Hello,

We sell pocket toys through supermarkets and toy shops, and we want a robot puppy for children from three years up. It is a small posable toy with sounds and lights, and the child pushes it along on rollers in its paws. It should answer a stroke on the forehead, a press on the nose, a puff at the mouth and a shake. It should also repeat what the child says and light its eyes. We plan 200,000 a year, in white and deep pink.

Standing with its ears hanging and tail up, it must fit a space 115 mm high, 85 mm wide and 105 mm long. With batteries it may weigh 100 g at most. The head should turn at least 25° each way, and also nod and tilt. Head, ears, legs and tail must stay where the child puts them. The puppy must stand unaided, and stay up when its forehead is stroked.

The sound circuit runs on 4.5 V. We want ordinary replaceable batteries and three hours of play from a set. Under IEC 62115 the battery compartment must need a tool, and its fastener must not come loose from the cover.

Our test house holds each load for 10 s: 90 N pulling on an ear, the tail or a leg, 67 N sideways on a paw, 0.45 N m twisting a leg about its joint, and 60 N from a thumb on the nose.

We can pay 3.20 US dollars ex works, batteries included. Our plant is a toy moulding shop with hand assembly. Its presses run one colour at a time, and its tools can have two side slides at most.

Regards,
Product buying

## Design

**What a child and the test house do to it**

The joints decide the strength. I set the roller axle 28.5 mm below the leg's pivot, so 67 N sideways on a paw is 67 × 28.5 = 1.9 N m at the body. The twist of 0.45 N m is 16 N at the same place. The 90 N pulls go through whatever holds an ear, the tail or a leg. In daily use the loads are tiny: the toy weighs under 1 N.

**Where the batteries and the sound fit**

4.5 V from ordinary batteries means three 1.5 V cells. Three AAA cells side by side are 31.5 mm wide and weigh over 30 g. The body is 33 mm wide outside, and the leg joints leave only 21.6 mm between them, so AAA cells lose on room and mass. Three LR44 button cells are 11.6 mm across, stack to 16.2 mm and weigh 6 g. They lie low in the belly. At about 20 mA with the eyes lit, 150 mAh gives 150 / 20 = 7.5 h on paper. Button cells give less than their rating at that current, so play time needs a test.

The main board (42 x 25 mm) and the 23 mm speaker are both wider than the gap between the leg joints. They go in the head, which is 57 mm wide. This also puts them beside the eyes, mouth, nose and forehead, so only two wires pass through the neck.

**Standing up under a heavy head**

The price of that layout is balance. I estimate the centre of mass at 50 mm up and only 3 mm behind the shoulders. With the forelegs 15° forward, their rollers stand 28.5 × sin 15° = 7.4 mm ahead of the shoulders, and the margin grows to about 10 mm. With upright forelegs it would be 3 mm, and a touch on the forehead would tip the toy. A longer body would not move the head back, and ballast costs mass and money. So each shoulder has a second stop rib in both shells, which keeps the forelegs between 15° and 45° forward. That costs the poses with upright or folded-back forelegs, but the same leg still fits all four corners.

The 14.6 mm rollers reach 4.3 mm below the sole. A leg can swing about 26° before the rim of its paw touches the floor and brakes it.

**One leg for four corners**

Separate left, right, front and hind legs would need up to four pairs of moulds. I make the leg symmetric fore and aft, so one leg and one inner cover serve every corner. The price aim decides this, and also the axle: it is moulded on the leg, where a steel pin would be one more part to buy and fit. The cover closes over the roller with one screw.

A headed peg on each thigh lies in half-round seats on the body's seam. Two notches in its flange meet ribs in the upper and lower shells at ±45°. At the shoulders they meet the second ribs at 15° forward, whose sloped tops lie flat on the notches' sides. At 16 N on the paw, each of the two wings between the notches takes 456 N mm / (2 × 4.1 mm) = 56 N.

The narrow waist above the knee is one weak place, and the grooved neck of the peg is the other. Two webs fill the waist and reach into the cover. I estimate the waist's section modulus at 30 mm³, so 67 N at a lever of 17.1 mm gives about 38 MPa. That is close to the yield of ABS before any notch, so the webs must be thickened, then tested. The peg's groove, 6.5 mm across with a 3 mm bore, has about 26 mm³. Alone it would see 1910 / 26 = 73 MPa, far over yield. The share that the seat's face takes must be worked out, and the peg thickened to suit.

**Joints that stay where they are put**

Hard plastic rubbing on hard plastic would hold a pose only while the moulds stay exact. A silicone O-ring tolerates more. On each leg peg a 1 mm cord sits in a gap of 0.775 mm, a squeeze of 22%. With the legs at 45° the paws stand on their rims, and a foreleg carries about 0.3 N at 15 mm, or 4.5 mN m. I expect at least 10 mN m from the ring.

A plain swivel at the neck would only turn, and the brief also asks for nod and tilt. So the neck is a 13 mm ball, pressed into its socket by a 6 x 1.5 mm O-ring. It turns ±30° and leans ±10°. The head with its ears weighs about 42 g. At no more than 20 mm off the ball, that is 8 mN m, against an expected 30 or more. Lugs on the ball limit the turn, so the wires in its bore can't be wound up.

Ears and tail are TPE. Each turns on a 7.7 mm peg, slightly oversize in its 7.5 mm bore, with a 12 mm flange behind a flat seat. The peg's grip holds the pose without a further part. A 90 N pull is 90 / 46.6 mm² = 1.9 MPa in the peg. The soft flange may fold through its seat first; the pull test must show.

**Nose, mouth, forehead and eyes**

The nose slides 1 mm on two guide pins. A silicone dome springs it out, and the dome's carbon pill closes the contact after 0.35 mm. At 1 mm the nose meets the rims of its guides in the face shell, so most of the thumb's 60 N bypasses the dome and its board.

An electret microphone sits in a silicone sleeve behind a 1.5 mm hole in the chin. A copper foil inside the forehead senses the hand, and a rolling-ball switch on the main board senses the shake. Each eye is a dark perforated mask in front of a white lamp well. One clear pink PC visor covers both. It snaps in with two hooks, and acrylic would be too brittle for them.

**What one colour and two slides ask of the shapes**

At 200,000 a year every plastic part is injection moulded. With one colour per shot, each colour is its own piece: white shells, pink muzzle and legs, dark masks. ABS serves for the shells and legs, with walls of 1.3 to 1.5 mm to hold the mass down. The rollers are PP, which runs lightly on the ABS axles.

The seats for legs, ears and neck all lie on a seam, half in each shell, so they draw without slides. Only two parts need slides, and each uses the two allowed: the upper body for its neck ball, and the leg for its peg and groove. The sleeve and the dome are pressed in silicone. The cell contacts are stamped from 0.2 mm spring steel and nickel-plated.

**Wires, assembly and fresh cells**

Each lead is soldered to its part first. In the head, four small JST SH plugs go into the back of the main board. The neck's 4.6 mm bore passes the supply plug, whose section of 3 x 2.8 mm is 4.1 mm across its corners.

The bench builds the legs, then lays them in the lower body with contacts and switch. The tail is drawn through the upper body from inside, and four screws close the body. The face shell takes visor, muzzle, nose, frame and board. Then it lies face down, the ears and the body's ball are laid in, the last plugs are pushed home, and the rear shell closes over them. Twenty screws are the same 2 x 8 mm type, so one driver setting does most of the work.

The battery door has a tongue at one end and a captive screw at the other. The screw's plain neck carries a tight nylon washer that doesn't slip back over the thread. For repair, head and body each open with four screws.

**Check against the brief**

- **Size:** met. It is about 101 mm high, 75 mm wide and 91 mm long, against 115, 85 and 105 mm. With the forelegs at their steepest, 15° forward, it is 102 mm high, and hind legs swung fully back make it 99 mm long.
- **Mass:** estimated at 75 to 86 g; to be weighed.
- **Colours and slides:** met, with one colour per moulding and at most two slides per tool.
- **Head movement:** met, with ±30° of turn against 25° asked, and ±10° of nod and tilt.
- **Holding a pose:** to be tested, because the friction is an estimate.
- **Standing and stroking:** by estimate it stands, with 3 + 7.4 - 1.8 = 8.6 mm of margin when the forelegs are at their steepest, 15° forward, and the head is nodded fully. About 0.3 N straight down on the forehead then tips it. The stroke is to be tested there, and the shoulder stops set further forward if it falls.
- **Answers, speech and eye lights:** each has its sensor, speaker or lamp; to be tested with the sound circuit.
- **Supply:** met, 3 × 1.5 V.
- **Three hours of play:** to be tested, with the sound's 45 mA peaks. It takes at least 3 × 20 = 60 mAh; if the cells give less, the circuit's current must come down.
- **Battery door:** it needs a screwdriver and keeps its screw; to be confirmed under IEC 62115.
- **Pulls, twist and thumb load:** to be tested. The leg's waist and the groove of its peg have the least margin, under 67 N, and must be settled as above first.
- **Price:** not costed; parts, moulding and assembly must be priced against 3.20 dollars before release. The shared leg moulds, moulded axles, hand-posed joints and common screw serve it.

design.py (build123d, millimetres) builds the pieces and their assembly, and ends with product, the parts list, where each made piece names the folder of its shop programs. Its other words: bodies: what moves as one, the first standing still; joins: how the copies of a body hold; joints: a tree, each at 0 in the pose drawn; holds_by: the pair that keeps a setting, or hand, or load; lifted: off the floor for this move; flexible: thin and springy; stops: copies that meet at the end of a range; rolls: how it runs on the floor; springs: their two ends; cables: drawn only; order: each copy with the way it comes from, and how far; show: about six seconds of the product at work; along: threaded on before the wire is fixed; in_place: wound, tied or threaded where it sits; yearly: how many are made in a year; spec: the ratings, loads, sizes and flows of such a product; turn: leaves its place by turning; drives: what moves each axis. Part 1 of 2:

FILE: design.py
"""Interactive robot puppy: a posable sound-and-light toy that rolls on four paw rollers."""
import math
from functools import cache

from build123d import *


# All mouldings
WALL, HEAD_WALL, RIB, DRAFT, PLAY = 1.5, 1.4, 1.2, 1, 0.1
BODY_SEAM, HEAD_SEAM = 2.1, 2  # the shells thicken toward their lap joint
LIP_HEIGHT, BODY_LIP, HEAD_LIP = 1.2, 1, 0.95
RUN, SOFT_GRIP = 0.25, 0.3  # the play of a hard peg in its bore, and the oversize of a silicone part

# Ears and tail are TPE of 85 Shore A. Each turns on a thick peg with a wide flange behind a flat seat, for a pull of 90 N
SOFT_BORE, SOFT_FLANGE_D, SOFT_FLANGE, SOFT_PINCH, SOFT_LEAD = 7.5, 12, 3.2, 0.2, 0.8

# 2 mm thread-forming pan head screws, and their bosses
SCREW_D, SCREW_HEAD_D, SCREW_LENGTH = 2, 3.8, 8
PILOT_D, PILOT_DRAFT, CLEAR_D, BOSS_D = 1.7, 0.6, 2.2, 4.2
WELL_D, WELL_BOSS_D, WELL_FLOOR = 4.2, 6.1, 1.6

# Legs. x points outward and the origin lies on the pivot. One leg is symmetric fore and aft, so it serves all four corners.
TRACK, SHOULDER_Y, HIP_Y, LEG_LENGTH = 38, -14, 17.5, 28.5
SPLAY, LEG_SWING = 22, 45
PAW = [(10.5, -31.5), (9.9, -25.4), (6.3, -20.4)]  # radius and height at the rim, the flank and the top
KNEE = [(6.85, -16.2), (4.7, -11.8)]
THIGH = [(4.7, -11), (6.3, -8.4), (7.3, -2.5), (6.3, 3), (3.8, 6.4), (0, 7.6)]
THIGH_FLAT, COVER_TOP, PAW_SCREW_X = 2.6, -11.4, -7.8
LEG_WALL, THIGH_PLATE = 1.3, 1.1
# Two webs carry a sideways load through the waist, where they fill the leg and reach into its cover; the outline (y, z) of one
WAIST_WEB = [(0.65, -13.4), (2, -16.2), (2, -19.6), (3.2, -19.6), (3.2, -14.2), (6.5, -14.2), (6.5, -9), (3.2, -9), (3.2, -1), (1.8, -1), (1.8, -6.2), (0.65, -8.6)]
WEB_HALF, WEB_FALL = 3.2, [(-14.2, 0), (-19.8, 3.6)]  # in the knee their edge falls away
ROLLER_R, ROLLER_WIDTH, AXLE_D, AXLE_SHOULDER_D, AXLE_DRAFT = 7.3, 12.4, 4, 6.2, 0.5
ROLLER_BORE, ROLLER_TREAD, ROLLER_GROOVE, ROLLER_WEB = 4.45, 11.2, (3.1, 4.2), 3.2  # a groove in each side cores it out
PEG_D, PEG_FLANGE_D, PEG_NECK, PEG_FLANGE, PEG_BORE, LEAD_IN = 7.8, 10.2, 3, 2.6, 2.8, 0.4
LEG_RING_BORE, LEG_CORD, GROOVE_AT, GROOVE_WIDTH = 6.5, 1, 1, 1.3  # an O-ring in a groove of each peg, squeezed 22%, keeps the leg's pose
STANCE = 15  # the splay at which it is pushed along, and the forelegs' steepest: the heavy head wants them set forward
PIVOT_Z = ROLLER_R + LEG_LENGTH * math.cos(math.radians(SPLAY))

# Body. Heights count from the seam, on which the leg pivots lie.
# Body, head, muzzle and nose are eggs, lofted along their axis through rows (place, half width, bottom, top, widest line).
# "full" is the fullness of the lower and upper half (2 is an ellipse); each end has a depth, a fullness and the lift of its tip.
BODY = dict(rows=[(-24, 16.5, -9, 15.2, 0), (-14, 16.4, -13.2, 14.6, 0), (-1, 16, -13.3, 12, 0),
                  (10, 16, -12.6, 12.8, 0), (20, 16.2, -12, 14.6, 0), (29, 16.2, -11.5, 16, 0)],
            full=(2.2, 2.6), back=(23.3, 5, 2.8), front=(29, 3.2, 0))
ARCH_HALF, ARCH_FLAT, ARCH_RISE, ARCH_Y = 13.2, 7, 2.9, -17  # the seam rises to a level stretch across the chest
COLLAR_AT, COLLAR_R, COLLAR_FLARE, COLLAR_DEPTH, COLLAR_ROUND = (0, -11, 15.3), 8.5, 30, 8, 3  # the shoulders swell toward the head
SEAT_D, STOP_WIDTH, STOP_LENGTH, STOP_DROP = 13, 2, 5, 3.1  # the legs' seats and stops
SEAT_OUT = TRACK / 2 - THIGH_FLAT - PLAY
SEAT_IN = SEAT_OUT - PEG_NECK + 2 * PLAY
BODY_SCREWS = [(s * x, y) for x, y in ((7.4, -15.2), (7.4, 15)) for s in (1, -1)]
BODY_BOSS_Z = -2.1

# Power switch, under the chest
SWITCH_Y, KNOB_SIZE = -18.4, (5, 3.8, 5.4)
KNOB_RECESS, KNOB_RECESS_Y, KNOB_RECESS_Z = (9, 5.6), -19.1, -7.2
KNOB_TAB, KNOB_GAP = (3, 1, 1), 0.2  # the tab that keeps the knob in
SWITCH_SIZE, SWITCH_STROKE, SWITCH_STEM, SWITCH_PITCH = (8.6, 3.6, 3.5), 2, 1.5, 2.5  # SS12D00 slide switch
SWITCH_BOARD, SWITCH_BOARD_Y = (10.4, 7.6, 1), -16.7
SWITCH_WIRES = {"cell plus": (3.3, 2), "cell minus": (1.1, 2), "minus": (-1.1, 2), "plus": (-3.3, 2)}

CELL_D, CELL_HEIGHT, CELL_COUNT = 11.6, 5.4, 3  # IEC LR44
CELL_Y, CELL_Z, BAY_HALF, BAY_WALL, BAY_END_WALL = 1.7, -5, 9.7, 1, 2.1
BAY_TOP = CELL_Z + CELL_D / 2 + PLAY
CHEEK_GAP, TOE_SLOT_DEPTH, TOE_SLOT_TOP = 0.6, 1.3, -2.4  # cheeks beside each leaf stop the cells short of crushing it; its toe lies in a slot
MARK_SIZE, MARK_STROKE, MARK_DEPTH, MARK_AT = 3, 0.9, 0.3, 4.8  # the polarity marks that IEC 62115 asks for
CONTACT_WIDTH, CONTACT_SHEET, CONTACT_RADIUS, CONTACT_GRIP = 5, 0.2, 0.8, 0.2
CONTACT_TOP, CONTACT_HOLE, CONTACT_HOLE_AT = 7, 1, 1.1
# Along the strip from its solder tag: each straight, and the bend that follows it. The tag stands clear of the bay's end wall, which the next two bends straddle.
CONTACT_PATH = [(2.6, 90), (3, -90), (BAY_END_WALL - CONTACT_GRIP - 2 * CONTACT_RADIUS, -90), (2.6, 9.2), (9.2, -50), (2.9, 0)]
DOOR_FRONT, DOOR_REAR, DOOR_HALF, DOOR_SEAT = -10.6, 19.6, 7.4, -9
DOOR_SCREW_Y, DOOR_FLOOR, DOOR_BOSS_D = 16.2, 1.1, 5.2
# The door's screw is captive: a washer on its plain neck can't pass the thread, and the neck lets it back right out of the body
DOOR_SCREW_LENGTH, DOOR_SCREW_THREAD, DOOR_SCREW_NECK_D, DOOR_SCREW_PITCH, DOOR_SCREW_ROOM = 10, 4, 1.5, 0.6, 3
KEEPER_D, KEEPER_BORE, KEEPER_THICK = 3.6, 1.6, 0.5
TONGUE_HALF, TONGUE_LENGTH, TONGUE_Z = 3, 1.5, -11

# Tail: the spine's points (y, z) from the root, and its radius along the length
TAIL_Y, TAIL_Z, TAIL_LEAN, TAIL_COLLAR_D = 23.8, 11.9, 29, 8.4
TAIL_SPINE = [(0, 0), (3.2, 5.4), (6.6, 11.6), (8.2, 18.6), (7.4, 24.6), (4, 31)]
TAIL_RADII = [(0, 3), (6, 3.05), (13, 3.6), (20, 3.9), (40, 3.95)]
TAIL_SEAT, TAIL_EASE = 4.4, 0.7  # the depth of the flange's seat

# Head. x is its left, y its up and z its forward; the shells part on z = 0, which leans forward. The origin lies on its underside.
HEAD_Y, HEAD_Z, HEAD_TILT = -14, 16.2, 15
HEAD = dict(rows=[(0, 28.6, 0, 52.2, 16)], full=(2.6, 2.3), back=(20, 2.15, 7), front=(26, 2.55, -4))
HEAD_SCREWS = [(s * x, y) for x, y in ((8.8, 44.5), (16, 8)) for s in (1, -1)]
RECESS, RECESS_FLOOR = 1.25, 1  # under visor and muzzle
FACE_APEX = (0, 21, -2)  # the edges of visor and muzzle point to it

BALL_D, BALL_Y, BALL_TOP, NECK_D, NECK_BORE = 13, 8, 5.4, 8.6, 4.6  # the bore passes the supply's plug
LUG_D, LUG_REACH, FIN_X, FIN_THICK, FIN_TOP, FIN_TIE_Y = 3, 7.6, 3.3, 1.4, BALL_Y + 4, BALL_Y - 2.3
NECK_RING_BORE, NECK_CORD, NECK_RING_Z = 6, 1.5, -5.8  # an O-ring 6 x 1.5 presses the ball into its socket and keeps the head's pose
NECK_TURN, NECK_LEAN = 30, 10

# Visor and eyes; an outline is given by its half on +x
VISOR_EDGE = [(0, 38.5), (4, 38.9), (8.5, 40.7), (13, 41.8), (17.2, 41.4), (21.2, 38.9), (24.3, 34.2),
              (25.6, 28.5), (24.8, 23.6), (21.9, 20.6), (17, 19.8), (9, 21), (0, 22)]
VISOR_HALF = 25.25  # a small flat at each side takes the gate
HOOKS = [(27.75, 30.8, 17.6), (38.55, 36.2, 14.6)]  # the two slots in the bridge: catching edge, far edge, depth of the catch
HOOK_HALF, HOOK_THICK, HOOK_BARB = 2.7, 1, 0.4
KEY_X, KEY_Y, KEY_Z = 24.4, 31.7, 10.4  # the small key beside each eye
EYE_X, EYE_Y, EYE_Z, EYE_R, EYE_TURN, EYE_RISE = 16.4, 30.3, 17.9, 9.3, 33, 19
DOT_D, DOT_PITCH = 1.3, 2.3
EYE_BEVEL, EYE_FLAT, MASK_WALL = 39, 8.8, 1

# Muzzle and nose
MUZZLE = dict(rows=[(0, 20.1, 2.8, 29.5, 12.9)], full=(2.3, 2), back=(6, 2, 3.3), front=(17, 2.8, 3.3))
MUZZLE_EDGE = [(0, 28), (6.4, 27.3), (12, 24.6), (16.2, 20.1), (19, 14.6), (18.2, 9.9), (14.6, 6.1), (8, 3.8), (0, 3.2)]
MUZZLE_Z, MUZZLE_HALF = 15.1, 19.1  # a small flat at each side takes the gate
MUZZLE_WALL, MUZZLE_RIM, MUZZLE_BOSS_Z, MUZZLE_SCREWS = 1.5, 2, 21.8, [(10.3, 18), (-10.3, 18)]
MOUTH = [(0, 10.9), (2.8, 9.7), (7, 9.3), (12.5, 10.3), (16, 12.1), (17.7, 14)]
MOUTH_WIDTH, MOUTH_DEPTH, MIC_HOLE_Y, MIC_HOLE_D = 0.6, 0.35, 6.9, 1.5
NOSE = dict(rows=[(0, 8.8, -6.5, 6.5, 0)], full=(2, 2.4), back=(6, 2, 0), front=(5.4, 2.3, 0))
NOSE_EDGE = [(0, 25.6), (3.8, 25.1), (6.3, 23.2), (6, 20.7), (3.5, 18.3), (0, 17.3)]
NOSE_AT, NOSE_SLOPE, NOSE_ROUND = (0, 20.6, 28), 20, 1.2
NOSE_Y, NOSE_BACK, NOSE_STROKE, NOSE_TAB_X, NOSE_TAB = 21.4, 25.8, 1, 8, 1
GUIDE_X, GUIDE_Y, GUIDE_D, GUIDE_LENGTH = 6.4, 22, 2, 3.6  # two pins run in the face shell and keep the nose from cocking

CUSHION_D, CUSHION_BORE, CUSHION_BASE, CUSHION_STEM = 8.6, 6, 1.2, 4
CUSHION_PRELOAD, CUSHION_GAP = 0.3, 0.65  # the key closes after 0.35 of the nose's stroke
PILL_D, PILL_THICK, PILL_PROUD = 3, 0.5, 0.2
NOSE_BOARD_Z, NOSE_BOARD_THICK, NOSE_WIRES = 19.5, 0.8, [(-5.9, -4.9), (5.9, -4.9)]
NOSE_BOARD_EDGE = [(13.3, -6.5), (13.3, -0.4), (5.5, 5), (-5.5, 5), (-13.3, -0.4), (-13.3, -6.5)]
MIC_Y, MIC_Z, MIC_D, MIC_HEIGHT, SLEEVE_D, SLEEVE_LIP = 9, 18, 6, 2.7, 8, 1.2
FOIL_AT, FOIL_SLOPE, FOIL_SIZE, FOIL_CORNER = (0, 43.4, 14.8), 39, (12, 6, 0.1), 1

FRAME_Z, FRAME_PLATE, FRAME_SCREWS = 5, 1.2, [(5.2, 33.4), (-5.2, 33.4)]
FRAME_EDGE = [(8, 19), (10, 14.8), (18, 14.8), (18, 26), (9, 36.5)]
FRAME_REST_D, FRAME_RESTS = 2.5, [(16.5, 16.5), (-16.5, 16.5)]  # two posts of the face shell back the frame where the plugs are pushed in
LAMP_X, LAMP_Y, LAMP_RADII, LAMP_SLANT, LAMP_TOP, LAMP_SLOPE, LAMP_WALL = 16.2, 30.4, (6.2, 7.2), 30, 11, 27, 1
BOARD_Y, BOARD_Z, BOARD_SIZE = 26, 2.5, (42, 25, 0.8)
BOARD_CORNERS, BOARD_NOTCH = (2, 7), (8, 3)  # the lower and upper corners; the notch clears the neck's ball and passes the microphone's lead
BOARD_SCREWS = [(12.5, 18), (-12.5, 18)]
LEAD_HOLE, LED_PITCH, SHAKE_AT, SHAKE_PITCH, SHAKE_D = 0.9, 2.54, (0, -6.6), 12, 4
# JST SH sockets on the back of the main board: ways, and place
SOCKETS = {"supply": (2, (18, -7.6)), "speaker": (2, (9.5, 9)), "microphone": (2, (-18, -7.6)), "face": (3, (-5.5, 9))}
PLUG_PITCH, SOCKET_DEPTH, SOCKET_HEIGHT, PLUG_NOSE, PLUG_LENGTH, PLUG_THICK, PLUG_GRIP = 1, 2.9, 4.25, 3, 5, (1.9, 2.8), 0.04

SPEAKER_Y, SPEAKER_Z, SPEAKER_D, SPEAKER_HEIGHT, MAGNET_D = 25.3, -15.4, 23, 4.5, 12
SPEAKER_PADS, SPEAKER_PAD_Z = [(-4.5, 7.2), (-1.5, 8.5)], 2.7
SOUND_HOLE_D, SOUND_RINGS = 1.5, [(0, 1), (4.2, 6), (7.8, 12)]
RETAINER_X, RETAINER_Z, RETAINER_WIDTH, RETAINER_PLATE, RETAINER_PRELOAD = 15.6, -8, 6, 1.4, 0.3

# Ears. The peg leaves the head's seam at EAR_SEAT; rows are (height, offset outward, half thickness, front width, rear width).
EAR_SEAT, EAR_RISE = (20.3, 43.75), 40
EAR_ROWS = [(-41, 10.9, 1.8, 6.4, 4.4), (-37, 11.6, 2.1, 7, 5), (-33, 12.3, 2.7, 7.3, 6.8), (-30, 12.8, 3.2, 7.5, 10.2), (-25, 13.1, 3.7, 7.5, 12.2),
            (-18, 12.2, 3.8, 7, 13), (-10, 9.7, 3.6, 6.2, 13), (-5, 7.2, 3.5, 5.8, 12.4), (0, 3.9, 3.6, 5.6, 11), (4.5, 0.4, 3.4, 5.4, 9.5)]
EAR_END, EAR_COLLAR_D, EAR_SINK, EAR_NECK = 4, 8.8, 0.7, 2.6
EAR_BLOCK_ABOVE, EAR_BLOCK_BELOW, EAR_BLOCK_DEPTH = 7.6, 14.5, 4
DISH_AT, DISH_RADII, DISH_LEAN = (6.2, 3.2, -21.6), (8.4, 13.5), 10  # the hollow on the side toward the head
EAR_TWIST = math.degrees(math.atan(math.tan(math.radians(EAR_RISE)) * math.sin(math.radians(HEAD_TILT))))
EAR_PEG_RISE = math.degrees(math.asin(math.sin(math.radians(EAR_RISE)) * math.cos(math.radians(HEAD_TILT))))

FAR = 70
STANDING = (Align.CENTER, Align.CENTER, Align.MIN)
ALONG_Y = Plane((0, 0, 0), x_dir=(-1, 0, 0), z_dir=(0, 1, 0))
HEAD_IN_BODY = Pos(0, HEAD_Y, HEAD_Z) * Rot(90 + HEAD_TILT, 0, 0)
BALL_AT = (HEAD_IN_BODY * Pos(0, BALL_Y, 0)).position
TAIL_ROOT = Pos(0, TAIL_Y, TAIL_Z) * Rot(-TAIL_LEAN, 0, 0)
TAIL_WAIST = (TAIL_ROOT * Pos(0, 0, -TAIL_SEAT / 2)).position
COLLAR_PLACE = Pos(COLLAR_AT) * Rot(HEAD_TILT, 0, 0)
NOSE_PLACE = Pos(NOSE_AT) * Rot(-NOSE_SLOPE, 0, 0)
FOIL_PLACE = Pos(FOIL_AT) * Rot(-FOIL_SLOPE, 0, 0)
DISH_PLACE = Pos(DISH_AT) * Rot(0, -DISH_LEAN, 0)
LEG_SEATS = [(s, y) for y in (SHOULDER_Y, HIP_Y) for s in (1, -1)]
TAPER = math.tan(math.radians(DRAFT))


# Sculpted forms

def squircle(turn, fullness):
    """The point of a unit superellipse that lies in the direction turn."""
    c, s = math.cos(math.radians(turn)), math.sin(math.radians(turn))
    reach = (abs(c) ** fullness + abs(s) ** fullness) ** (-1 / fullness)
    return reach * c, reach * s


def row_at(rows, place):
    """The sizes between two rows, on curves that never overshoot them."""
    k = sum(row[0] <= place for row in rows)
    if k in (0, len(rows)):
        return rows[max(k - 1, 0)][1:]
    a, b, c, d = (rows[min(max(i, 0), len(rows) - 1)] for i in range(k - 2, k + 2))
    step, sizes = c[0] - b[0], []
    t = (place - b[0]) / step
    for i in range(1, len(a)):
        rate = (c[i] - b[i]) / step
        before, after = ((q[i] - p[i]) / (q[0] - p[0]) if p is not q else rate for p, q in ((a, b), (c, d)))
        start, end = (2 * rate * other / (rate + other) if rate * other > 0 else 0 for other in (before, after))
        sizes.append(b[i] + (c[i] - b[i]) * t * t * (3 - 2 * t) + step * t * (1 - t) * (start * (1 - t) - end * t))
    return sizes


def loop(points):
    return Wire([Edge.make_spline([Vector(p) for p in points], periodic=True, parameters=list(range(len(points) + 1)))])


def egg_sections(form, wall=0):
    """25 sections from tip to tip, of 24 points each; the 13th is the largest."""
    sections = []
    for k in range(25):
        depth, fullness, lift = form["front" if k >= 12 else "back"]
        along, size = squircle(174 - 7 * k, fullness)
        z = along * (depth - wall)
        half, bottom, top, mid = row_at(form["rows"], z)
        points = []
        for turn in range(-90, 270, 15):
            x, y = squircle(turn, form["full"][0 < turn < 180])
            y *= (top - mid if y > 0 else mid - bottom) - wall
            points.append(Vector(size * x * (half - wall), mid + size * y + (1 - size) * lift, z))
        sections.append(points)
    return sections


def egg(form, plane, wall=0):
    return Solid.make_loft([loop(map_to(plane, points)) for points in egg_sections(form, wall)])


def map_to(plane, points):
    return [plane.from_local_coords(p) for p in points]


@cache
def head_form(wall=0):
    return egg(HEAD, Plane.XY, wall)


@cache
def body_form(wall=0):
    return egg(BODY, ALONG_Y, wall)


def collar_form(wall=0):
    """The swelling of the shoulders under the head; with wall, the room under it."""
    flare = math.radians(COLLAR_FLARE)
    top, base = (COLLAR_R + depth * math.tan(flare) - wall / math.cos(flare) for depth in (wall, COLLAR_DEPTH))
    with BuildPart() as collar:
        with BuildSketch(Plane.XZ) as profile:
            Polygon((0, -COLLAR_DEPTH), (base, -COLLAR_DEPTH), (top, -wall), (0, -wall), align=None)
            fillet(profile.vertices().sort_by(Axis.X)[-2], COLLAR_ROUND - wall)
        revolve(axis=Axis.Z)
    return COLLAR_PLACE * collar.part


@cache
def trunk_form(wall=0):
    return body_form(wall) + collar_form(wall)


@cache
def muzzle_form(wall=0):
    return egg(MUZZLE, Plane.XY.offset(MUZZLE_Z), wall)


@cache
def nose_form(wall=0):
    return egg(NOSE, Plane(NOSE_PLACE), wall)


def prism(wire, z0, z1):
    return Solid.extrude(Pos(0, 0, z0) * Face(wire), (0, 0, z1 - z0))


def closed_spline(half):
    """A symmetric line through its right half."""
    return Edge.make_spline([Vector(p) for p in half[::-1] + [(-x, *rest) for x, *rest in half[1:-1]]], periodic=True)


def stations(half):
    """Points and tangents round that line, from its side on."""
    line, count = closed_spline(half), 4 * len(half)
    places = [(line @ (k / count), line % (k / count)) for k in range(count)]
    return places[count // 4:] + places[:count // 4]


def outline(half, grow=0):
    return loop([point + tangent.cross(Vector(0, 0, grow)) for point, tangent in stations(half)])


def face_height(x, y):
    return max(point.Z for point, _ in head_form().find_intersection_points(Axis((x, y, 0), (0, 0, 1))))


def inset(half, grow=0):
    """A plug that has this outline on the face and narrows into the head, so that its sides stand about square to the skin."""
    apex = Vector(FACE_APEX)
    rays = [point - apex + tangent.cross(point - apex).normalized() * grow for point, tangent in stations([(x, y, face_height(x, y)) for x, y in half])]
    rims = [loop([apex + ray * ((z - apex.Z) / ray.Z) for ray in rays]).edge() for z in (6, 35)]
    return Solid.make_loft([Wire([rim.trim(k / len(half), (k + 1) / len(half)) for k in range(len(half))]) for rim in rims], ruled=True)


def drafted(half, grow, z0, z1):
    """A plug with that outline at z1, which widens toward z0."""
    return Solid.make_loft([Pos(0, 0, z0) * outline(half, grow + TAPER * abs(z1 - z0)), Pos(0, 0, z1) * outline(half, grow)], ruled=True)


# Plain features. Posts and ribs have their named size at the free end z1, and widen with the draft toward the root z0.

def block(x0, x1, y0, y1, z0, z1):
    return Solid.make_box(abs(x1 - x0), abs(y1 - y0), abs(z1 - z0), Plane((min(x0, x1), min(y0, y1), min(z0, z1))))


def rod(d, start, way, length):
    return Solid.make_cylinder(d / 2, length, Plane(start, z_dir=way))


def pin(x, y, d, z0, z1):
    return rod(d, (x, y, z0), (0, 0, z1 - z0), abs(z1 - z0))


def post(x, y, d, z0, z1, draft=DRAFT):
    return Solid.make_cone(d / 2 + math.tan(math.radians(draft)) * abs(z1 - z0), d / 2, abs(z1 - z0), Plane((x, y, z0), z_dir=(0, 0, z1 - z0)))


def rib(x0, x1, y0, y1, z0, z1):
    grow, wide, deep = TAPER * abs(z1 - z0), abs(x1 - x0), abs(y1 - y0)
    wedge = Solid.make_wedge(wide, abs(z1 - z0), deep, -grow, -grow, wide + grow, deep + grow)
    return Pos((x0 + x1) / 2, (y0 + y1) / 2, z1) * Rot(90 if z0 > z1 else -90, 0, 0) * Pos(-wide / 2, 0, -deep / 2) * wedge


def pilot(x, y, mouth, end):
    """The hole in which a screw forms its thread."""
    depth = abs(end - mouth)
    return Solid.make_cone(PILOT_D / 2, PILOT_D / 2 - depth * math.tan(math.radians(PILOT_DRAFT)), depth, Plane((x, y, mouth), z_dir=(0, 0, end - mouth)))


def soft_peg(seat):
    """Half the section of an ear's or the tail's peg, from its end up to its neck; the flange's face lies at the depth seat."""
    flange, end = SOFT_FLANGE_D / 2, -seat - SOFT_FLANGE
    return [(0, end), (flange - SOFT_LEAD, end), (flange, end + SOFT_LEAD), (flange, -seat - 0.3), (flange - 0.3, -seat), ((SOFT_BORE + SOFT_PINCH) / 2, -seat)]


def soft_seat(seat):
    """The bore of that peg, and the room for its flange behind a flat shoulder."""
    flange, end = SOFT_FLANGE_D / 2 + 2 * PLAY, -seat - SOFT_FLANGE - PLAY
    with BuildPart() as room:
        with BuildSketch(Plane.XZ):
            Polygon((0, end), (flange - SOFT_LEAD, end), (flange, end + SOFT_LEAD), (flange, -seat), (SOFT_BORE / 2, -seat), (SOFT_BORE / 2, 1), (0, 1), align=None)
        revolve(axis=Axis.Z)
    return room.part


# Head

def ear_axis(side):
    """Where an ear's peg enters the head, with z pointing out along it."""
    rise = math.radians(EAR_RISE)
    return Plane((side * EAR_SEAT[0], EAR_SEAT[1], 0), x_dir=(0, 0, 1), z_dir=(side * math.cos(rise), math.sin(rise), 0))


def eye_axis(side):
    return Pos(side * EYE_X, EYE_Y, EYE_Z) * Rot(-EYE_RISE, side * EYE_TURN, 0)


def eye_cone(side, grow=0):
    """The bevelled seat of an eye mask about its own axis; a flat on the outer side keeps the mask from turning."""
    slope, back, front = math.tan(math.radians(EYE_BEVEL)), 5, 5
    cone = Solid.make_cone(EYE_R + grow - back * slope, EYE_R + grow + front * slope, back + front, Plane.XY.offset(-back))
    return cone - block(side * (EYE_FLAT + grow), side * FAR, -FAR, FAR, -FAR, FAR)


def key_slot(side):
    return block(side * (KEY_X - 2), side * (KEY_X + 0.5), KEY_Y - 0.8, KEY_Y + 0.8, KEY_Z - PLAY, 20)


def lamp_well(side, grow, z0, z1):
    rims = [Pos(side * LAMP_X, LAMP_Y, z) * Rot(0, 0, side * LAMP_SLANT) * Wire.make_ellipse(*(r + grow + TAPER * abs(z1 - z) for r in LAMP_RADII)) for z in (z0, z1)]
    return Solid.make_loft(rims, ruled=True)


def head_brim(wall):
    return loop(egg_sections(HEAD, wall)[12])


def seam_band(brim, wall, depth):
    """The inside of a shell's thickened edge, with draft from the seam on."""
    return Solid.make_loft([Pos(0, 0, z) * brim(wall + TAPER * z * math.copysign(1, depth)) for z in (-depth / 3, depth)], ruled=True)


def socket_fins(z):
    """Two fins that close over the neck ball; the ball's lugs meet them at the end of the turn."""
    return [rib(s * FIN_X, s * (FIN_X + FIN_THICK), 0, FIN_TOP, z, 0) for s in (1, -1)]


def neck_mouth(grow=0):
    """The flared opening under the ball socket; its rim meets the neck when the head leans. In the face shell its sides run straight to the seam, to draw."""
    flare, depth = math.tan(math.radians(NECK_LEAN)), 11
    waist = NECK_D / 2 / math.cos(math.radians(NECK_LEAN)) + grow
    rim, axis = waist + depth * flare, Pos(0, BALL_Y, 0) * Rot(90 - HEAD_TILT, 0, 0)
    with BuildPart() as mouth:
        with BuildSketch(Plane(axis * Plane.XZ.location)):
            Polygon((waist - PLAY / 2, 0), (rim - PLAY / 2, depth), (PLAY / 2 - rim, depth), (PLAY / 2 - waist, 0), align=None)
        extrude(amount=depth, dir=(0, 0, -1))
        split(bisect_by=Plane.XY)
        add(axis * Solid.make_cone(waist, rim, depth))
    return mouth.part


def ear_blocks(z):
    """A block round each ear's flange, which spreads a pull on the ear over the shell."""
    return [Pos(s * EAR_SEAT[0], EAR_SEAT[1]) * Rot(0, 0, 90 - s * (90 - EAR_RISE)) * rib(-EAR_BLOCK_DEPTH, 0, -s * EAR_BLOCK_BELOW, s * EAR_BLOCK_ABOVE, z, 0)
            for s in (1, -1)]


def lap_gaps(clear):
    """The head's lap joint stops short of the neck and of the ears' blocks."""
    at_ears = [ear_axis(s) * block(-3, 1, -s * (EAR_BLOCK_ABOVE + clear), s * (EAR_BLOCK_BELOW + clear), -6, 2) for s in (1, -1)]
    return [block(-7 - clear, 7 + clear, -2, 6, -3, 1), *at_ears]


def head_seats():
    """The ball socket, and the bores of the ear pegs with a flat shoulder for each flange: half of each lies in either shell."""
    socket = Pos(0, BALL_Y, 0) * Rot(90, 0, 0) * Solid.make_sphere((BALL_D + RUN) / 2)
    ear_seat = soft_seat(EAR_NECK) + pin(0, 0, EAR_COLLAR_D + 0.3, -EAR_SINK, 2)
    return [socket, neck_mouth(), *(ear_axis(s) * ear_seat for s in (1, -1))]


def make_face_shell():
    with BuildPart() as room:
        add(head_form(HEAD_WALL))
        add(seam_band(head_brim, HEAD_SEAM, 26), mode=Mode.INTERSECT)
        for edge in (VISOR_EDGE, MUZZLE_EDGE):
            add(inset(edge, RIB), mode=Mode.SUBTRACT)
        add(head_form(RECESS + RECESS_FLOOR))
        standing = [post(x, y, BOSS_D, 24, 0) for x, y in HEAD_SCREWS] + socket_fins(25) + ear_blocks(15)
        standing.append(rib(-FIN_X, FIN_X, FIN_TIE_Y - RIB / 2, FIN_TIE_Y + RIB / 2, MIC_Z, 0))  # ties the fins, so that the ball can't wedge them apart
        standing += [post(x, y, BOSS_D, 26, FRAME_Z + FRAME_PLATE) for x, y in FRAME_SCREWS]
        standing += [post(x, y, FRAME_REST_D, 26, FRAME_Z + FRAME_PLATE) for x, y in FRAME_RESTS]
        standing += [post(x, y, BOSS_D + 2.2, 27, NOSE_BOARD_Z + NOSE_BOARD_THICK) for x, y in MUZZLE_SCREWS]
        standing.append(post(0, MIC_Y, SLEEVE_D + 2 * RIB, 27, MIC_Z - RIB))
        standing.append(post(0, NOSE_Y, CUSHION_D + 0.6, 27, NOSE_BOARD_Z + NOSE_BOARD_THICK + CUSHION_BASE - 0.2))
        standing += [rib(s * 4, s * (GUIDE_X + 2.2), GUIDE_Y - 2.6, GUIDE_Y + 2.2, 27, NOSE_BACK - GUIDE_LENGTH - 0.4) for s in (1, -1)]
        standing += [rib(-HOOK_HALF, HOOK_HALF, edge, edge + math.copysign(RIB, edge - far), 26, catch) for edge, far, catch in HOOKS]
        # A flat land for the touch foil
        land = block(-7.6, 7.6, FOIL_AT[1] - 2.8, FOIL_AT[1] + 2.8, 4, 24)
        standing.append(land.split(Plane(FOIL_PLACE)))
        add(standing, mode=Mode.SUBTRACT)
    with BuildPart() as lip:
        add(prism(head_brim(HEAD_LIP + PLAY), -LIP_HEIGHT, 0))
        add(lap_gaps(0.5), mode=Mode.SUBTRACT)
        add(block(-FAR, FAR, -FAR, FAR, 0, FAR))
    with BuildPart() as shell:
        # The skin, with one recess for visor and muzzle
        add(head_form())
        for edge in (VISOR_EDGE, MUZZLE_EDGE):
            add(inset(edge, PLAY), mode=Mode.SUBTRACT)
        add(head_form(RECESS))
        add(room.part, mode=Mode.SUBTRACT)
        add(lip.part, mode=Mode.INTERSECT)
        # Eye windows, and the slots for the visor's hooks and keys
        add([eye_axis(s) * eye_cone(s) for s in (1, -1)], mode=Mode.SUBTRACT)
        add([rib(-HOOK_HALF - 0.3, HOOK_HALF + 0.3, edge, far, 30, catch - 1) for edge, far, catch in HOOKS], mode=Mode.SUBTRACT)
        add([key_slot(s) for s in (1, -1)], mode=Mode.SUBTRACT)
        # The nose's guides, whose rims are its hard stops; the cushion's bore and the microphone's well
        add([pin(s * GUIDE_X, GUIDE_Y, GUIDE_D + 2.2, 22.6, NOSE_BACK - NOSE_STROKE) for s in (1, -1)])
        add([pin(s * GUIDE_X, GUIDE_Y, GUIDE_D + RUN, 21, NOSE_BACK) for s in (1, -1)], mode=Mode.SUBTRACT)
        add([pin(0, NOSE_Y, CUSHION_BORE + 0.8, 19, 28), post(0, MIC_Y, SLEEVE_D, 28, MIC_Z), pin(0, MIC_Y, NECK_BORE, 14, 20)], mode=Mode.SUBTRACT)
        holes = [pin(x, y, BOSS_D + 0.3, MUZZLE_BOSS_Z, 28) for x, y in MUZZLE_SCREWS] + [pin(x, y, CLEAR_D, 18, 24) for x, y in MUZZLE_SCREWS]
        holes += [pilot(x, y, z, min(z + 12, face_height(x, y) - 3.6)) for places, z in ((HEAD_SCREWS, 0), (FRAME_SCREWS, FRAME_Z + FRAME_PLATE)) for x, y in places]
        add(holes + head_seats(), mode=Mode.SUBTRACT)
    return shell.part


def make_rear_shell():
    ring_d = NECK_RING_BORE + 2 * NECK_CORD
    with BuildPart() as room:
        add(head_form(HEAD_WALL))
        add(seam_band(head_brim, HEAD_SEAM, -20), mode=Mode.INTERSECT)
        standing = [post(x, y, WELL_BOSS_D, -20, 0) for x, y in HEAD_SCREWS] + socket_fins(-20) + ear_blocks(-15)
        standing.append(post(0, BALL_Y, ring_d + 1.8, -20, NECK_RING_Z + 0.3).cut(post(0, BALL_Y, NECK_RING_BORE + 0.1, 0, -22)))
        standing.append(rib(-FIN_X - 0.5, FIN_X + 0.5, 0, BALL_Y - ring_d / 2 + 0.6, -20, NECK_RING_Z + 0.3))
        standing += [post(s * RETAINER_X, SPEAKER_Y, BOSS_D, -20, RETAINER_Z) for s in (1, -1)]
        ring = post(0, SPEAKER_Y, SPEAKER_D + 2.6, -22, SPEAKER_Z + 1.6)
        standing.append(ring.cut(post(0, SPEAKER_Y, SPEAKER_D + 0.2, 0, SPEAKER_Z), post(0, SPEAKER_Y, SPEAKER_D - 2.2, 0, -24)))
        add(standing, mode=Mode.SUBTRACT)
    with BuildPart() as rebate:
        add(prism(head_brim(HEAD_LIP), -LIP_HEIGHT - 0.15, 0))
        add(prism(head_brim(HEAD_SEAM + 0.2), -3, 1), mode=Mode.SUBTRACT)
        add(lap_gaps(0.3), mode=Mode.SUBTRACT)
        add(block(-FAR, FAR, -FAR, FAR, 0, FAR))
    with BuildPart() as shell:
        add(head_form())
        add(room.part, mode=Mode.SUBTRACT)
        add(rebate.part, mode=Mode.SUBTRACT)
        holes = [post(x, y, WELL_D, -22, -WELL_FLOOR) for x, y in HEAD_SCREWS] + [pin(x, y, CLEAR_D, -3, 1) for x, y in HEAD_SCREWS]
        holes += [pilot(s * RETAINER_X, SPEAKER_Y, RETAINER_Z, RETAINER_Z + RETAINER_PLATE - SCREW_LENGTH - 0.7) for s in (1, -1)]
        holes.append(pin(0, BALL_Y, ring_d - 0.2, NECK_RING_Z - NECK_CORD / 2, -4))
        add(holes + head_seats(), mode=Mode.SUBTRACT)
        with BuildSketch(Plane.XY.offset(SPEAKER_Z)):
            with Locations((0, SPEAKER_Y)):
                for radius, count in SOUND_RINGS:
                    with PolarLocations(radius, count):
                        Circle(SOUND_HOLE_D / 2)
        extrude(amount=-8, mode=Mode.SUBTRACT)
    return shell.part


def make_visor():
    with BuildPart() as visor:
        add(inset(VISOR_EDGE))
        add(block(-VISOR_HALF, VISOR_HALF, -FAR, FAR, -FAR, FAR), mode=Mode.INTERSECT)
        add(head_form(), mode=Mode.INTERSECT)
        add(head_form(RECESS - 0.05), mode=Mode.SUBTRACT)
        # Two snap hooks on the bridge, and a key beside each eye
        fixings = [block(s * (KEY_X - 0.4), s * (KEY_X + 0.4), KEY_Y - 0.7, KEY_Y + 0.7, KEY_Z, 20) for s in (1, -1)]
        for edge, far, catch in HOOKS:
            way = math.copysign(1, far - edge)
            back, catch = edge + way * PLAY, catch - 0.2
            corners = [(back, 28), (back, catch), (edge - way * HOOK_BARB, catch), (edge - way * HOOK_BARB, catch - 0.3), (back + way * 0.3, catch - 1.6),
                       (back + way * HOOK_THICK, catch - 1.6), (back + way * (HOOK_THICK + 0.2), 28)]
            hook = Solid.extrude(Face(Wire.make_polygon([(-3, y, z) for y, z in corners])), (6, 0, 0))
            fixings.append(hook & rib(0.2 - HOOK_HALF, HOOK_HALF - 0.2, edge - 3, edge + 3, 29, catch - 2))
        add([fixing & head_form(0.2) for fixing in fixings])
        add(inset(MUZZLE_EDGE, PLAY), mode=Mode.SUBTRACT)
    return visor.part


def make_left_eye_mask():
    """A dark dish with a field of light dots, shut in between its seat and the visor; z runs along the eye's axis."""
    into_eye = eye_axis(1).inverse()
    with BuildPart() as mask:
        add(eye_cone(1, -0.05))
        add(into_eye * head_form(RECESS), mode=Mode.INTERSECT)
        add(into_eye * head_form(RECESS + MASK_WALL), mode=Mode.SUBTRACT)
        with BuildSketch():
            dots = [(DOT_PITCH * i * math.sqrt(3) / 2, DOT_PITCH * (j + i % 2 / 2)) for i in range(-3, 4) for j in range(-4, 4)]
            with Locations([dot for dot in dots if math.hypot(*dot) < EYE_R - DOT_PITCH - 0.3]):
                Circle(DOT_D / 2)
        extrude(amount=5, both=True, mode=Mode.SUBTRACT)
    return mask.part


def make_right_eye_mask():
    with BuildPart() as mask:
        add(make_left_eye_mask())
        mirror(about=Plane.YZ, mode=Mode.REPLACE)
    return mask.part


def make_muzzle():
    with BuildPart() as room:
        add(muzzle_form(MUZZLE_WALL))
        add(drafted(MUZZLE_EDGE, -MUZZLE_RIM - 0.2, MUZZLE_Z + 1, 35), mode=Mode.INTERSECT)
        add(drafted(NOSE_EDGE, RIB + 0.2, 36, NOSE_BACK + NOSE_TAB), mode=Mode.SUBTRACT)  # the guide of the nose
    with BuildPart() as mouth:
        with BuildSketch(Plane.XY.offset(20)):
            with BuildLine():
                upper, lower = (Spline([(x, y + s * MOUTH_WIDTH / 2) for x, y in MOUTH]) for s in (1, -1))
                Line(upper @ 1, lower @ 1)
                mirror(about=Plane.YZ)
            make_face()
        extrude(amount=20, dir=(0, 0, 1))
        add(muzzle_form(MOUTH_DEPTH), mode=Mode.SUBTRACT)
    with BuildPart() as muzzle:
        add(muzzle_form())
        add(inset(MUZZLE_EDGE) & block(-MUZZLE_HALF, MUZZLE_HALF, -FAR, FAR, -FAR, FAR), mode=Mode.INTERSECT)
        add(head_form(RECESS - 0.05), mode=Mode.SUBTRACT)
        add(room.part, mode=Mode.SUBTRACT)
        # Screw bosses, and the duct that presses on the microphone's sleeve
        duct_end = MIC_Z + MIC_HEIGHT + SLEEVE_LIP - SOFT_GRIP
        duct = post(0, MIC_Y, SLEEVE_D - 0.4, 34, duct_end).cut(post(0, MIC_Y, SLEEVE_D - 2.6, 20, 35))
        standing = [post(x, y, BOSS_D, 34, MUZZLE_BOSS_Z) for x, y in MUZZLE_SCREWS] + [duct]
        add([feature & muzzle_form(MUZZLE_WALL / 2) for feature in standing])
        add(mouth.part, mode=Mode.SUBTRACT)
        add([drafted(NOSE_EDGE, 0.05, NOSE_BACK, 35), pin(0, MIC_HOLE_Y, MIC_HOLE_D, 25, 35), pin(0, MIC_Y, SLEEVE_D + 0.6, MUZZLE_Z, duct_end)], mode=Mode.SUBTRACT)
        add([pilot(x, y, MUZZLE_BOSS_Z, NOSE_BOARD_Z + SCREW_LENGTH + 1) for x, y in MUZZLE_SCREWS], mode=Mode.SUBTRACT)
    return muzzle.part


def beyond_nose(wall):
    """What lies in front of the nose's dome."""
    return NOSE_PLACE * block(-15, 15, -15, 15, 0.2, 15) - nose_form(wall)


def make_nose():
    with BuildPart() as nose:
        add(drafted(NOSE_EDGE, -0.2, NOSE_BACK, 35))
        add(beyond_nose(0), mode=Mode.SUBTRACT)
        flank, dome = nose.faces().filter_by(GeomType.BSPLINE).sort_by(Axis.Z)
        fillet([edge for edge in dome.edges() if edge in flank.edges()], NOSE_ROUND)
        add(block(-NOSE_TAB_X, NOSE_TAB_X, GUIDE_Y - 1.3, GUIDE_Y + 1.3, NOSE_BACK, NOSE_BACK + NOSE_TAB))
        add([post(s * GUIDE_X, GUIDE_Y, GUIDE_D - 0.05, NOSE_BACK, NOSE_BACK - GUIDE_LENGTH, AXLE_DRAFT) for s in (1, -1)])
        chamfer(nose.edges().group_by(Axis.Z)[0], 0.3)
        hollow = drafted(NOSE_EDGE, -1.5, NOSE_BACK - 1, 35).cut(beyond_nose(1.4), post(0, NOSE_Y, 2.6, 36, NOSE_BACK - 2))
        add(hollow, mode=Mode.SUBTRACT)
    return nose.part


def make_nose_cushion():
    """A silicone key dome, drawn unpressed: it springs the nose out. It is moulded over a carbon pill, which bridges the combs of the nose board."""
    top = NOSE_BACK - NOSE_BOARD_Z - NOSE_BOARD_THICK + CUSHION_PRELOAD
    rim, bore, stem, foot = CUSHION_D / 2, CUSHION_BORE / 2, CUSHION_STEM / 2, CUSHION_GAP + PILL_PROUD
    with BuildPart() as cushion:
        with BuildSketch(Plane.XZ):
            Polygon((bore, 0), (rim, 0), (rim, CUSHION_BASE), (bore + 0.4, CUSHION_BASE), (stem, 3.1), (stem, top), (0, top), (0, foot),
                    (stem - 0.2, foot), (stem - 0.15, 2.4), (bore, 0.8), align=None)
        revolve(axis=Axis.Z)
        add(Pos(0, 0, CUSHION_GAP) * make_contact_pill(), mode=Mode.SUBTRACT)
        add(block(-0.5, 0.5, -rim - 1, rim + 1, 0, 0.4), mode=Mode.SUBTRACT)  # lets the air out
    return cushion.part


def make_mic_sleeve():
    with BuildPart() as sleeve:
        with BuildSketch(Plane.XZ):
            bore, rim = (MIC_D - SOFT_GRIP) / 2, (SLEEVE_D + SOFT_GRIP) / 2
            Polygon((bore, 0), (rim, 0), (rim, MIC_HEIGHT + SLEEVE_LIP), (bore - 1, MIC_HEIGHT + SLEEVE_LIP), (bore - 1, MIC_HEIGHT), (bore, MIC_HEIGHT), align=None)
        revolve(axis=Axis.Z)
    return sleeve.part


def make_head_frame():
    """Two white lamp wells that spread the light behind the eyes, on a plate that carries the main board."""
    floor = FRAME_Z + FRAME_PLATE
    with BuildPart() as frame:
        for s in (1, -1):
            rim = Plane(Pos(s * LAMP_X, LAMP_Y, LAMP_TOP) * Rot(0, 0, s * LAMP_SLANT) * Rot(0, s * LAMP_SLOPE, 0))
            add(lamp_well(s, 0, FRAME_Z, 18).split(rim, Keep.BOTTOM))
        with BuildSketch(Plane.XY.offset(FRAME_Z)) as plate:
            Polygon(*FRAME_EDGE, *((-x, y) for x, y in FRAME_EDGE[::-1]), align=None)
            fillet(plate.vertices(), 1.5)
            with Locations((0, BOARD_Y - 1)):
                Circle(5, mode=Mode.SUBTRACT)
        extrude(amount=FRAME_PLATE)
        add([lamp_well(s, -LAMP_WALL, 19, floor) for s in (1, -1)], mode=Mode.SUBTRACT)
        screw_tip = BOARD_Z - BOARD_SIZE[2] + SCREW_LENGTH
        add([post(x, y, BOSS_D, FRAME_Z, end) for x, y in BOARD_SCREWS for end in (BOARD_Z, screw_tip + 1.7)])
        holes = [pilot(x, y, BOARD_Z, screw_tip + 0.7) for x, y in BOARD_SCREWS] + [pin(x, y, CLEAR_D, 0, floor) for x, y in FRAME_SCREWS]
        add(holes + [pin(s * LAMP_X, LAMP_Y, 4.2, 0, floor) for s in (1, -1)], mode=Mode.SUBTRACT)
    return frame.part


def make_speaker_retainer():
    """A bridge, drawn unbent, that springs on the speaker's magnet."""
    foot = SPEAKER_Z + SPEAKER_HEIGHT - RETAINER_PRELOAD - RETAINER_Z
    with BuildPart() as retainer:
        with BuildSketch():
            SlotCenterToCenter(2 * RETAINER_X, RETAINER_WIDTH)
            Circle(MAGNET_D / 2)
            Circle(MAGNET_D / 2 - 3, mode=Mode.SUBTRACT)
            with GridLocations(2 * RETAINER_X, 0, 2, 1):
                Circle(CLEAR_D / 2, mode=Mode.SUBTRACT)
        extrude(amount=RETAINER_PLATE)
        add(post(0, 0, MAGNET_D - 2, 0, foot).cut(post(0, 0, MAGNET_D - 2 - 2 * RIB, foot, 0)))
    return retainer.part


def make_touch_foil():
    """Self-adhesive copper foil that senses a finger through the forehead."""
    length, width, sheet = FOIL_SIZE
    with BuildPart() as foil:
        with BuildSketch():
            RectangleRounded(length, width, FOIL_CORNER)
        extrude(amount=sheet)
    return foil.part


def ear_sections():
    """Lens-shaped sections from the tip to the top, rounded off at both ends."""
    low, high, sections = EAR_ROWS[0][0], EAR_ROWS[-1][0], []
    for turn in range(4, 177, 4):
        z = (low + high) / 2 - (high - low) / 2 * math.cos(math.radians(turn))
        size = math.sqrt(1 - max(1 - min(z - low, high - z) / EAR_END, 0) ** 2)
        x, thick, front, rear = row_at(EAR_ROWS, z)
        ring = [squircle(turn, 2) for turn in range(-90, 270, 20)]
        sections.append(loop([(x + size * thick * c, size * (rear if s > 0 else front) * s, z) for c, s in ring]))
    return sections


def ear_dish(grow=0):
    with BuildPart() as dish:
        with BuildSketch(Plane.YZ):
            Ellipse(*(radius + grow for radius in DISH_RADII))
            split(bisect_by=Plane.YZ)
        revolve(axis=Axis.Z)
    return DISH_PLACE * Rot(0, 0, 90) * dish.part


def make_left_ear():
    peg = Plane(Rot(0, 90 - EAR_PEG_RISE, 0))
    with BuildPart() as ear:
        add(Solid.make_loft(ear_sections()))
        add(ear_dish(), mode=Mode.SUBTRACT)
        with BuildSketch(Plane(peg.origin, x_dir=peg.x_dir, z_dir=-peg.y_dir)):
            # Collar and flange pinch the seat like a grommet, so the ear stays in the open face shell
            collar, sunk = EAR_COLLAR_D / 2, -EAR_SINK - SOFT_PINCH / 2
            Polygon(*soft_peg(EAR_NECK - SOFT_PINCH / 2), ((SOFT_BORE + SOFT_PINCH) / 2, sunk), (collar, sunk), (collar, 0.3), (collar - 1.6, 2.2), (0, 2.2), align=None)
        revolve(axis=Axis(peg.origin, peg.z_dir))
    return ear.part


def make_right_ear():
    with BuildPart() as ear:
        add(make_left_ear())
        mirror(about=Plane.YZ, mode=Mode.REPLACE)
    return ear.part


# Body

def body_plan(wall):
    """The outline of the body at its seam."""
    flank = [(points[6].X, points[6].Z) for points in egg_sections(BODY, wall)]
    return loop(flank + [(-x, y) for x, y in flank[::-1]])


def below_seam(lift=0):
    with BuildPart() as below:
        add(block(-FAR, FAR, -FAR, FAR, -FAR, lift))
        with BuildSketch(Plane.XZ.offset(-ARCH_Y)):
            with BuildLine():
                for s in (1, -1):
                    Spline((s * ARCH_FLAT, lift + ARCH_RISE), (s * ARCH_HALF, lift), tangents=((s, 0), (s, -0.6)))
                Line((-ARCH_FLAT, lift + ARCH_RISE), (ARCH_FLAT, lift + ARCH_RISE))
                Line((ARCH_HALF, lift), (-ARCH_HALF, lift))
            make_face()
        extrude(amount=FAR + ARCH_Y, dir=(0, -1, 0))
    return below.part


def body_lap(wall, height, clear):
    """All that lies under the seam, with the lap joint's step on top: along the flanks between the leg seats, and across chest and rump."""
    with BuildPart() as lap:
        add(prism(body_plan(wall), -1, 8))
        add(below_seam(height), mode=Mode.INTERSECT)
        add([block(s * (ARCH_FLAT - clear), s * FAR, y - math.copysign(SEAT_D / 2 + clear, y), math.copysign(FAR, y), -2, 9) for s, y in LEG_SEATS], mode=Mode.SUBTRACT)
        add(below_seam())
    return lap.part


def body_shell(side, standing=()):
    """The hollow body with a flat seat for each leg; side is 1 for the upper half and -1 for the lower.
    A rib behind each seat ends the leg's swing. Both shells have one, so the two wings of the leg's flange share the load."""
    form = trunk_form if side > 0 else body_form
    with BuildPart() as room:
        add(form(WALL))
        add(seam_band(body_plan, BODY_SEAM, side * 18), mode=Mode.INTERSECT)
        add([rod(PEG_FLANGE_D + 0.4, (s * (SEAT_IN + 0.6), y, 0), (-s, 0, 0), PEG_FLANGE + 0.9) for s, y in LEG_SEATS])
        seats = [rib(s * (SEAT_IN + PLAY / 2), s * 18, y - SEAT_D / 2, y + SEAT_D / 2, side * 14, 0) for s, y in LEG_SEATS]
        stops = [rib(s * SEAT_OUT, s * (SEAT_IN - STOP_LENGTH), y - STOP_WIDTH / 2, y + STOP_WIDTH / 2, side * 14, side * STOP_DROP) for s, y in LEG_SEATS]
        # A second rib at each shoulder, with a sloped top, keeps the forelegs from standing steeper than STANCE
        slope = math.radians(LEG_SWING + STANCE)
        facing = Vector(0, side * math.cos(slope), -side * math.sin(slope))
        top = Plane(Vector(0, SHOULDER_Y, 0) + facing * (STOP_WIDTH / 2), z_dir=facing)
        stops += [rib(s * SEAT_OUT, s * (SEAT_IN - PEG_FLANGE), SHOULDER_Y + side * STOP_DROP, SHOULDER_Y + side * SEAT_D / 2, side * 14, 0).split(top, Keep.BOTTOM)
                  for s in (1, -1)]
        add([*seats, *stops, *standing], mode=Mode.SUBTRACT)
    with BuildPart() as drums:
        add([rod(SEAT_D, (s * (SEAT_OUT + 1), y, 0), (-s, 0, 0), 5.8) for s, y in LEG_SEATS])
        add(rib(PLAY - SEAT_OUT, SEAT_OUT - PLAY, -FAR, FAR, -side, side * (SEAT_D / 2 + PLAY)), mode=Mode.INTERSECT)
    with BuildPart() as shell:
        add([form(), drums.part])
        add(room.part, mode=Mode.SUBTRACT)
    return shell.part


def leg_bores():
    """Bores for the leg pegs. Their edges on the seam are chamfered, so that the shells close over the O-rings without nipping them."""
    bore = (PEG_D + RUN) / 2
    with BuildPart() as hole:
        with BuildSketch(Plane.YZ):
            Circle(bore)
            Polygon((bore + LEAD_IN, 0), (bore - LEAD_IN, 1.4), (LEAD_IN - bore, 1.4), (-bore - LEAD_IN, 0), (LEAD_IN - bore, -1.4), (bore - LEAD_IN, -1.4), align=None)
        extrude(amount=SEAT_OUT - SEAT_IN + 1)
    return [Pos(s * (SEAT_IN - 2 * PLAY), y, 0) * Rot(0, 0, 90 - 90 * s) * hole.part for s, y in LEG_SEATS]

def make_upper_body():
    x, y, z = BALL_AT
    flange_end = TAIL_ROOT * Pos(0, 0, -TAIL_SEAT)
    with BuildPart() as tail_boss:
        with BuildSketch(Plane.XY):
            with Locations((0, flange_end.position.Y)):
                Ellipse(SOFT_FLANGE_D / 2 + 0.1, (SOFT_FLANGE_D / 2 + 0.1) * math.cos(math.radians(TAIL_LEAN)))
        extrude(amount=16)
        split(bisect_by=Plane(flange_end))
    with BuildPart() as shell:
        add(body_shell(1))
        add(body_lap(BODY_LIP, LIP_HEIGHT + 0.15, 0.2), mode=Mode.SUBTRACT)
        # Screw bosses; the front pair has wings that hold the switch board down
        standing = [post(bx, by, BOSS_D, 18, BODY_BOSS_Z) for bx, by in BODY_SCREWS]
        standing += [rib(bx, math.copysign(4.2, bx), by - RIB / 2, by + RIB / 2, 18, BODY_BOSS_Z + SWITCH_BOARD[2]) for bx, by in BODY_SCREWS[:2]]
        # A pad spreads the neck's load to those bosses, a rib over each cell contact keeps it on its tab, and a boss gives the tail's flange a flat seat
        standing.append(post(x, y + 0.6, NECK_D + 4.4, 18, 11))
        keeper_z = CONTACT_TOP + CONTACT_RADIUS + CONTACT_SHEET + 0.2
        standing += [Pos(0, CELL_Y + s * (BAY_HALF + BAY_END_WALL / 2)) * rib(-RIB / 2, RIB / 2, -1.4, 1.4, 18, keeper_z) for s in (1, -1)]
        add([feature & trunk_form(WALL / 2) for feature in [*standing, tail_boss.part]])
        # The neck: a hollow ball with two lugs that limit its turn
        with Locations(BALL_AT):
            Sphere(BALL_D / 2)
        add([pin(x, y, NECK_D, 12.4, z), rod(LUG_D, (-LUG_REACH, y, z), (1, 0, 0), 2 * LUG_REACH)])
        flare = Solid.make_cone(NECK_BORE / 2, NECK_BORE / 2 + 0.5, BALL_TOP, Plane(BALL_AT))
        add([post(x, y, NECK_BORE, 8, z), flare, pin(x, y, BALL_D, z + BALL_TOP, z + BALL_D)], mode=Mode.SUBTRACT)
        # The tail's seat
        add(TAIL_ROOT * Solid.make_cone(TAIL_COLLAR_D / 2 + 1, TAIL_COLLAR_D / 2 + 0.3, 1.6, Plane.XY.offset(-1.6)))
        add([TAIL_ROOT * soft_seat(TAIL_SEAT), TAIL_ROOT * pin(0, 0, TAIL_COLLAR_D + 1, 0, 3)], mode=Mode.SUBTRACT)
        # The bore's sides are eased upright, so that it draws with the mould
        add(Pos(TAIL_WAIST) * block(-(SOFT_BORE + PLAY) / 2, (SOFT_BORE + PLAY) / 2, -TAIL_EASE, TAIL_EASE, -TAIL_SEAT, TAIL_SEAT), mode=Mode.SUBTRACT)
        add(leg_bores() + [pilot(bx, by, BODY_BOSS_Z, 8) for bx, by in BODY_SCREWS], mode=Mode.SUBTRACT)
    return shell.part


def door_outline(grow, z0, z1, taper=-DRAFT):
    """The door's outline, which has its named size at z1."""
    with BuildPart() as plug:
        with BuildSketch(Plane.XY.offset(z1)) as edge:
            shoulder, neck = CELL_Y + BAY_HALF - 1, 3.4
            Polygon((DOOR_HALF, DOOR_FRONT), (DOOR_HALF, shoulder), (neck, shoulder + 3), (neck, DOOR_REAR), (-neck, DOOR_REAR), (-neck, shoulder + 3),
                    (-DOOR_HALF, shoulder), (-DOOR_HALF, DOOR_FRONT), align=None)
            fillet(edge.vertices(), 2)
            if grow:
                offset(amount=grow)
        extrude(amount=z0 - z1, taper=taper)
    return plug.part


def cell_bay(wall, z0):
    """The bay's trough, or with wall its outside."""
    half, reach = CELL_D / 2 + PLAY + wall, CELL_COUNT * CELL_HEIGHT / 2 + CHEEK_GAP + wall
    trough = rib(-half, half, CELL_Y - reach, CELL_Y + reach, z0, BAY_TOP + wall)
    return trough.chamfer(0.57 * half, None, trough.edges().filter_by(Axis.Y).group_by(Axis.Z)[-1])


def polarity_marks():
    """A cell's outline between plus and minus, sunk into the roof of the bay."""
    with BuildPart() as marks:
        with BuildSketch(Plane((0, CELL_Y, BAY_TOP))):
            with Locations((0, -MARK_AT), (0, MARK_AT)):
                Rectangle(MARK_SIZE, MARK_STROKE)
            with Locations((0, -MARK_AT)):
                Rectangle(MARK_STROKE, MARK_SIZE)
            Rectangle(MARK_SIZE + 1.4, MARK_SIZE)
            with Locations((0, MARK_SIZE / 2)):
                Rectangle(MARK_SIZE - 0.4, 1.4)
        extrude(amount=MARK_DEPTH)
    return marks.part
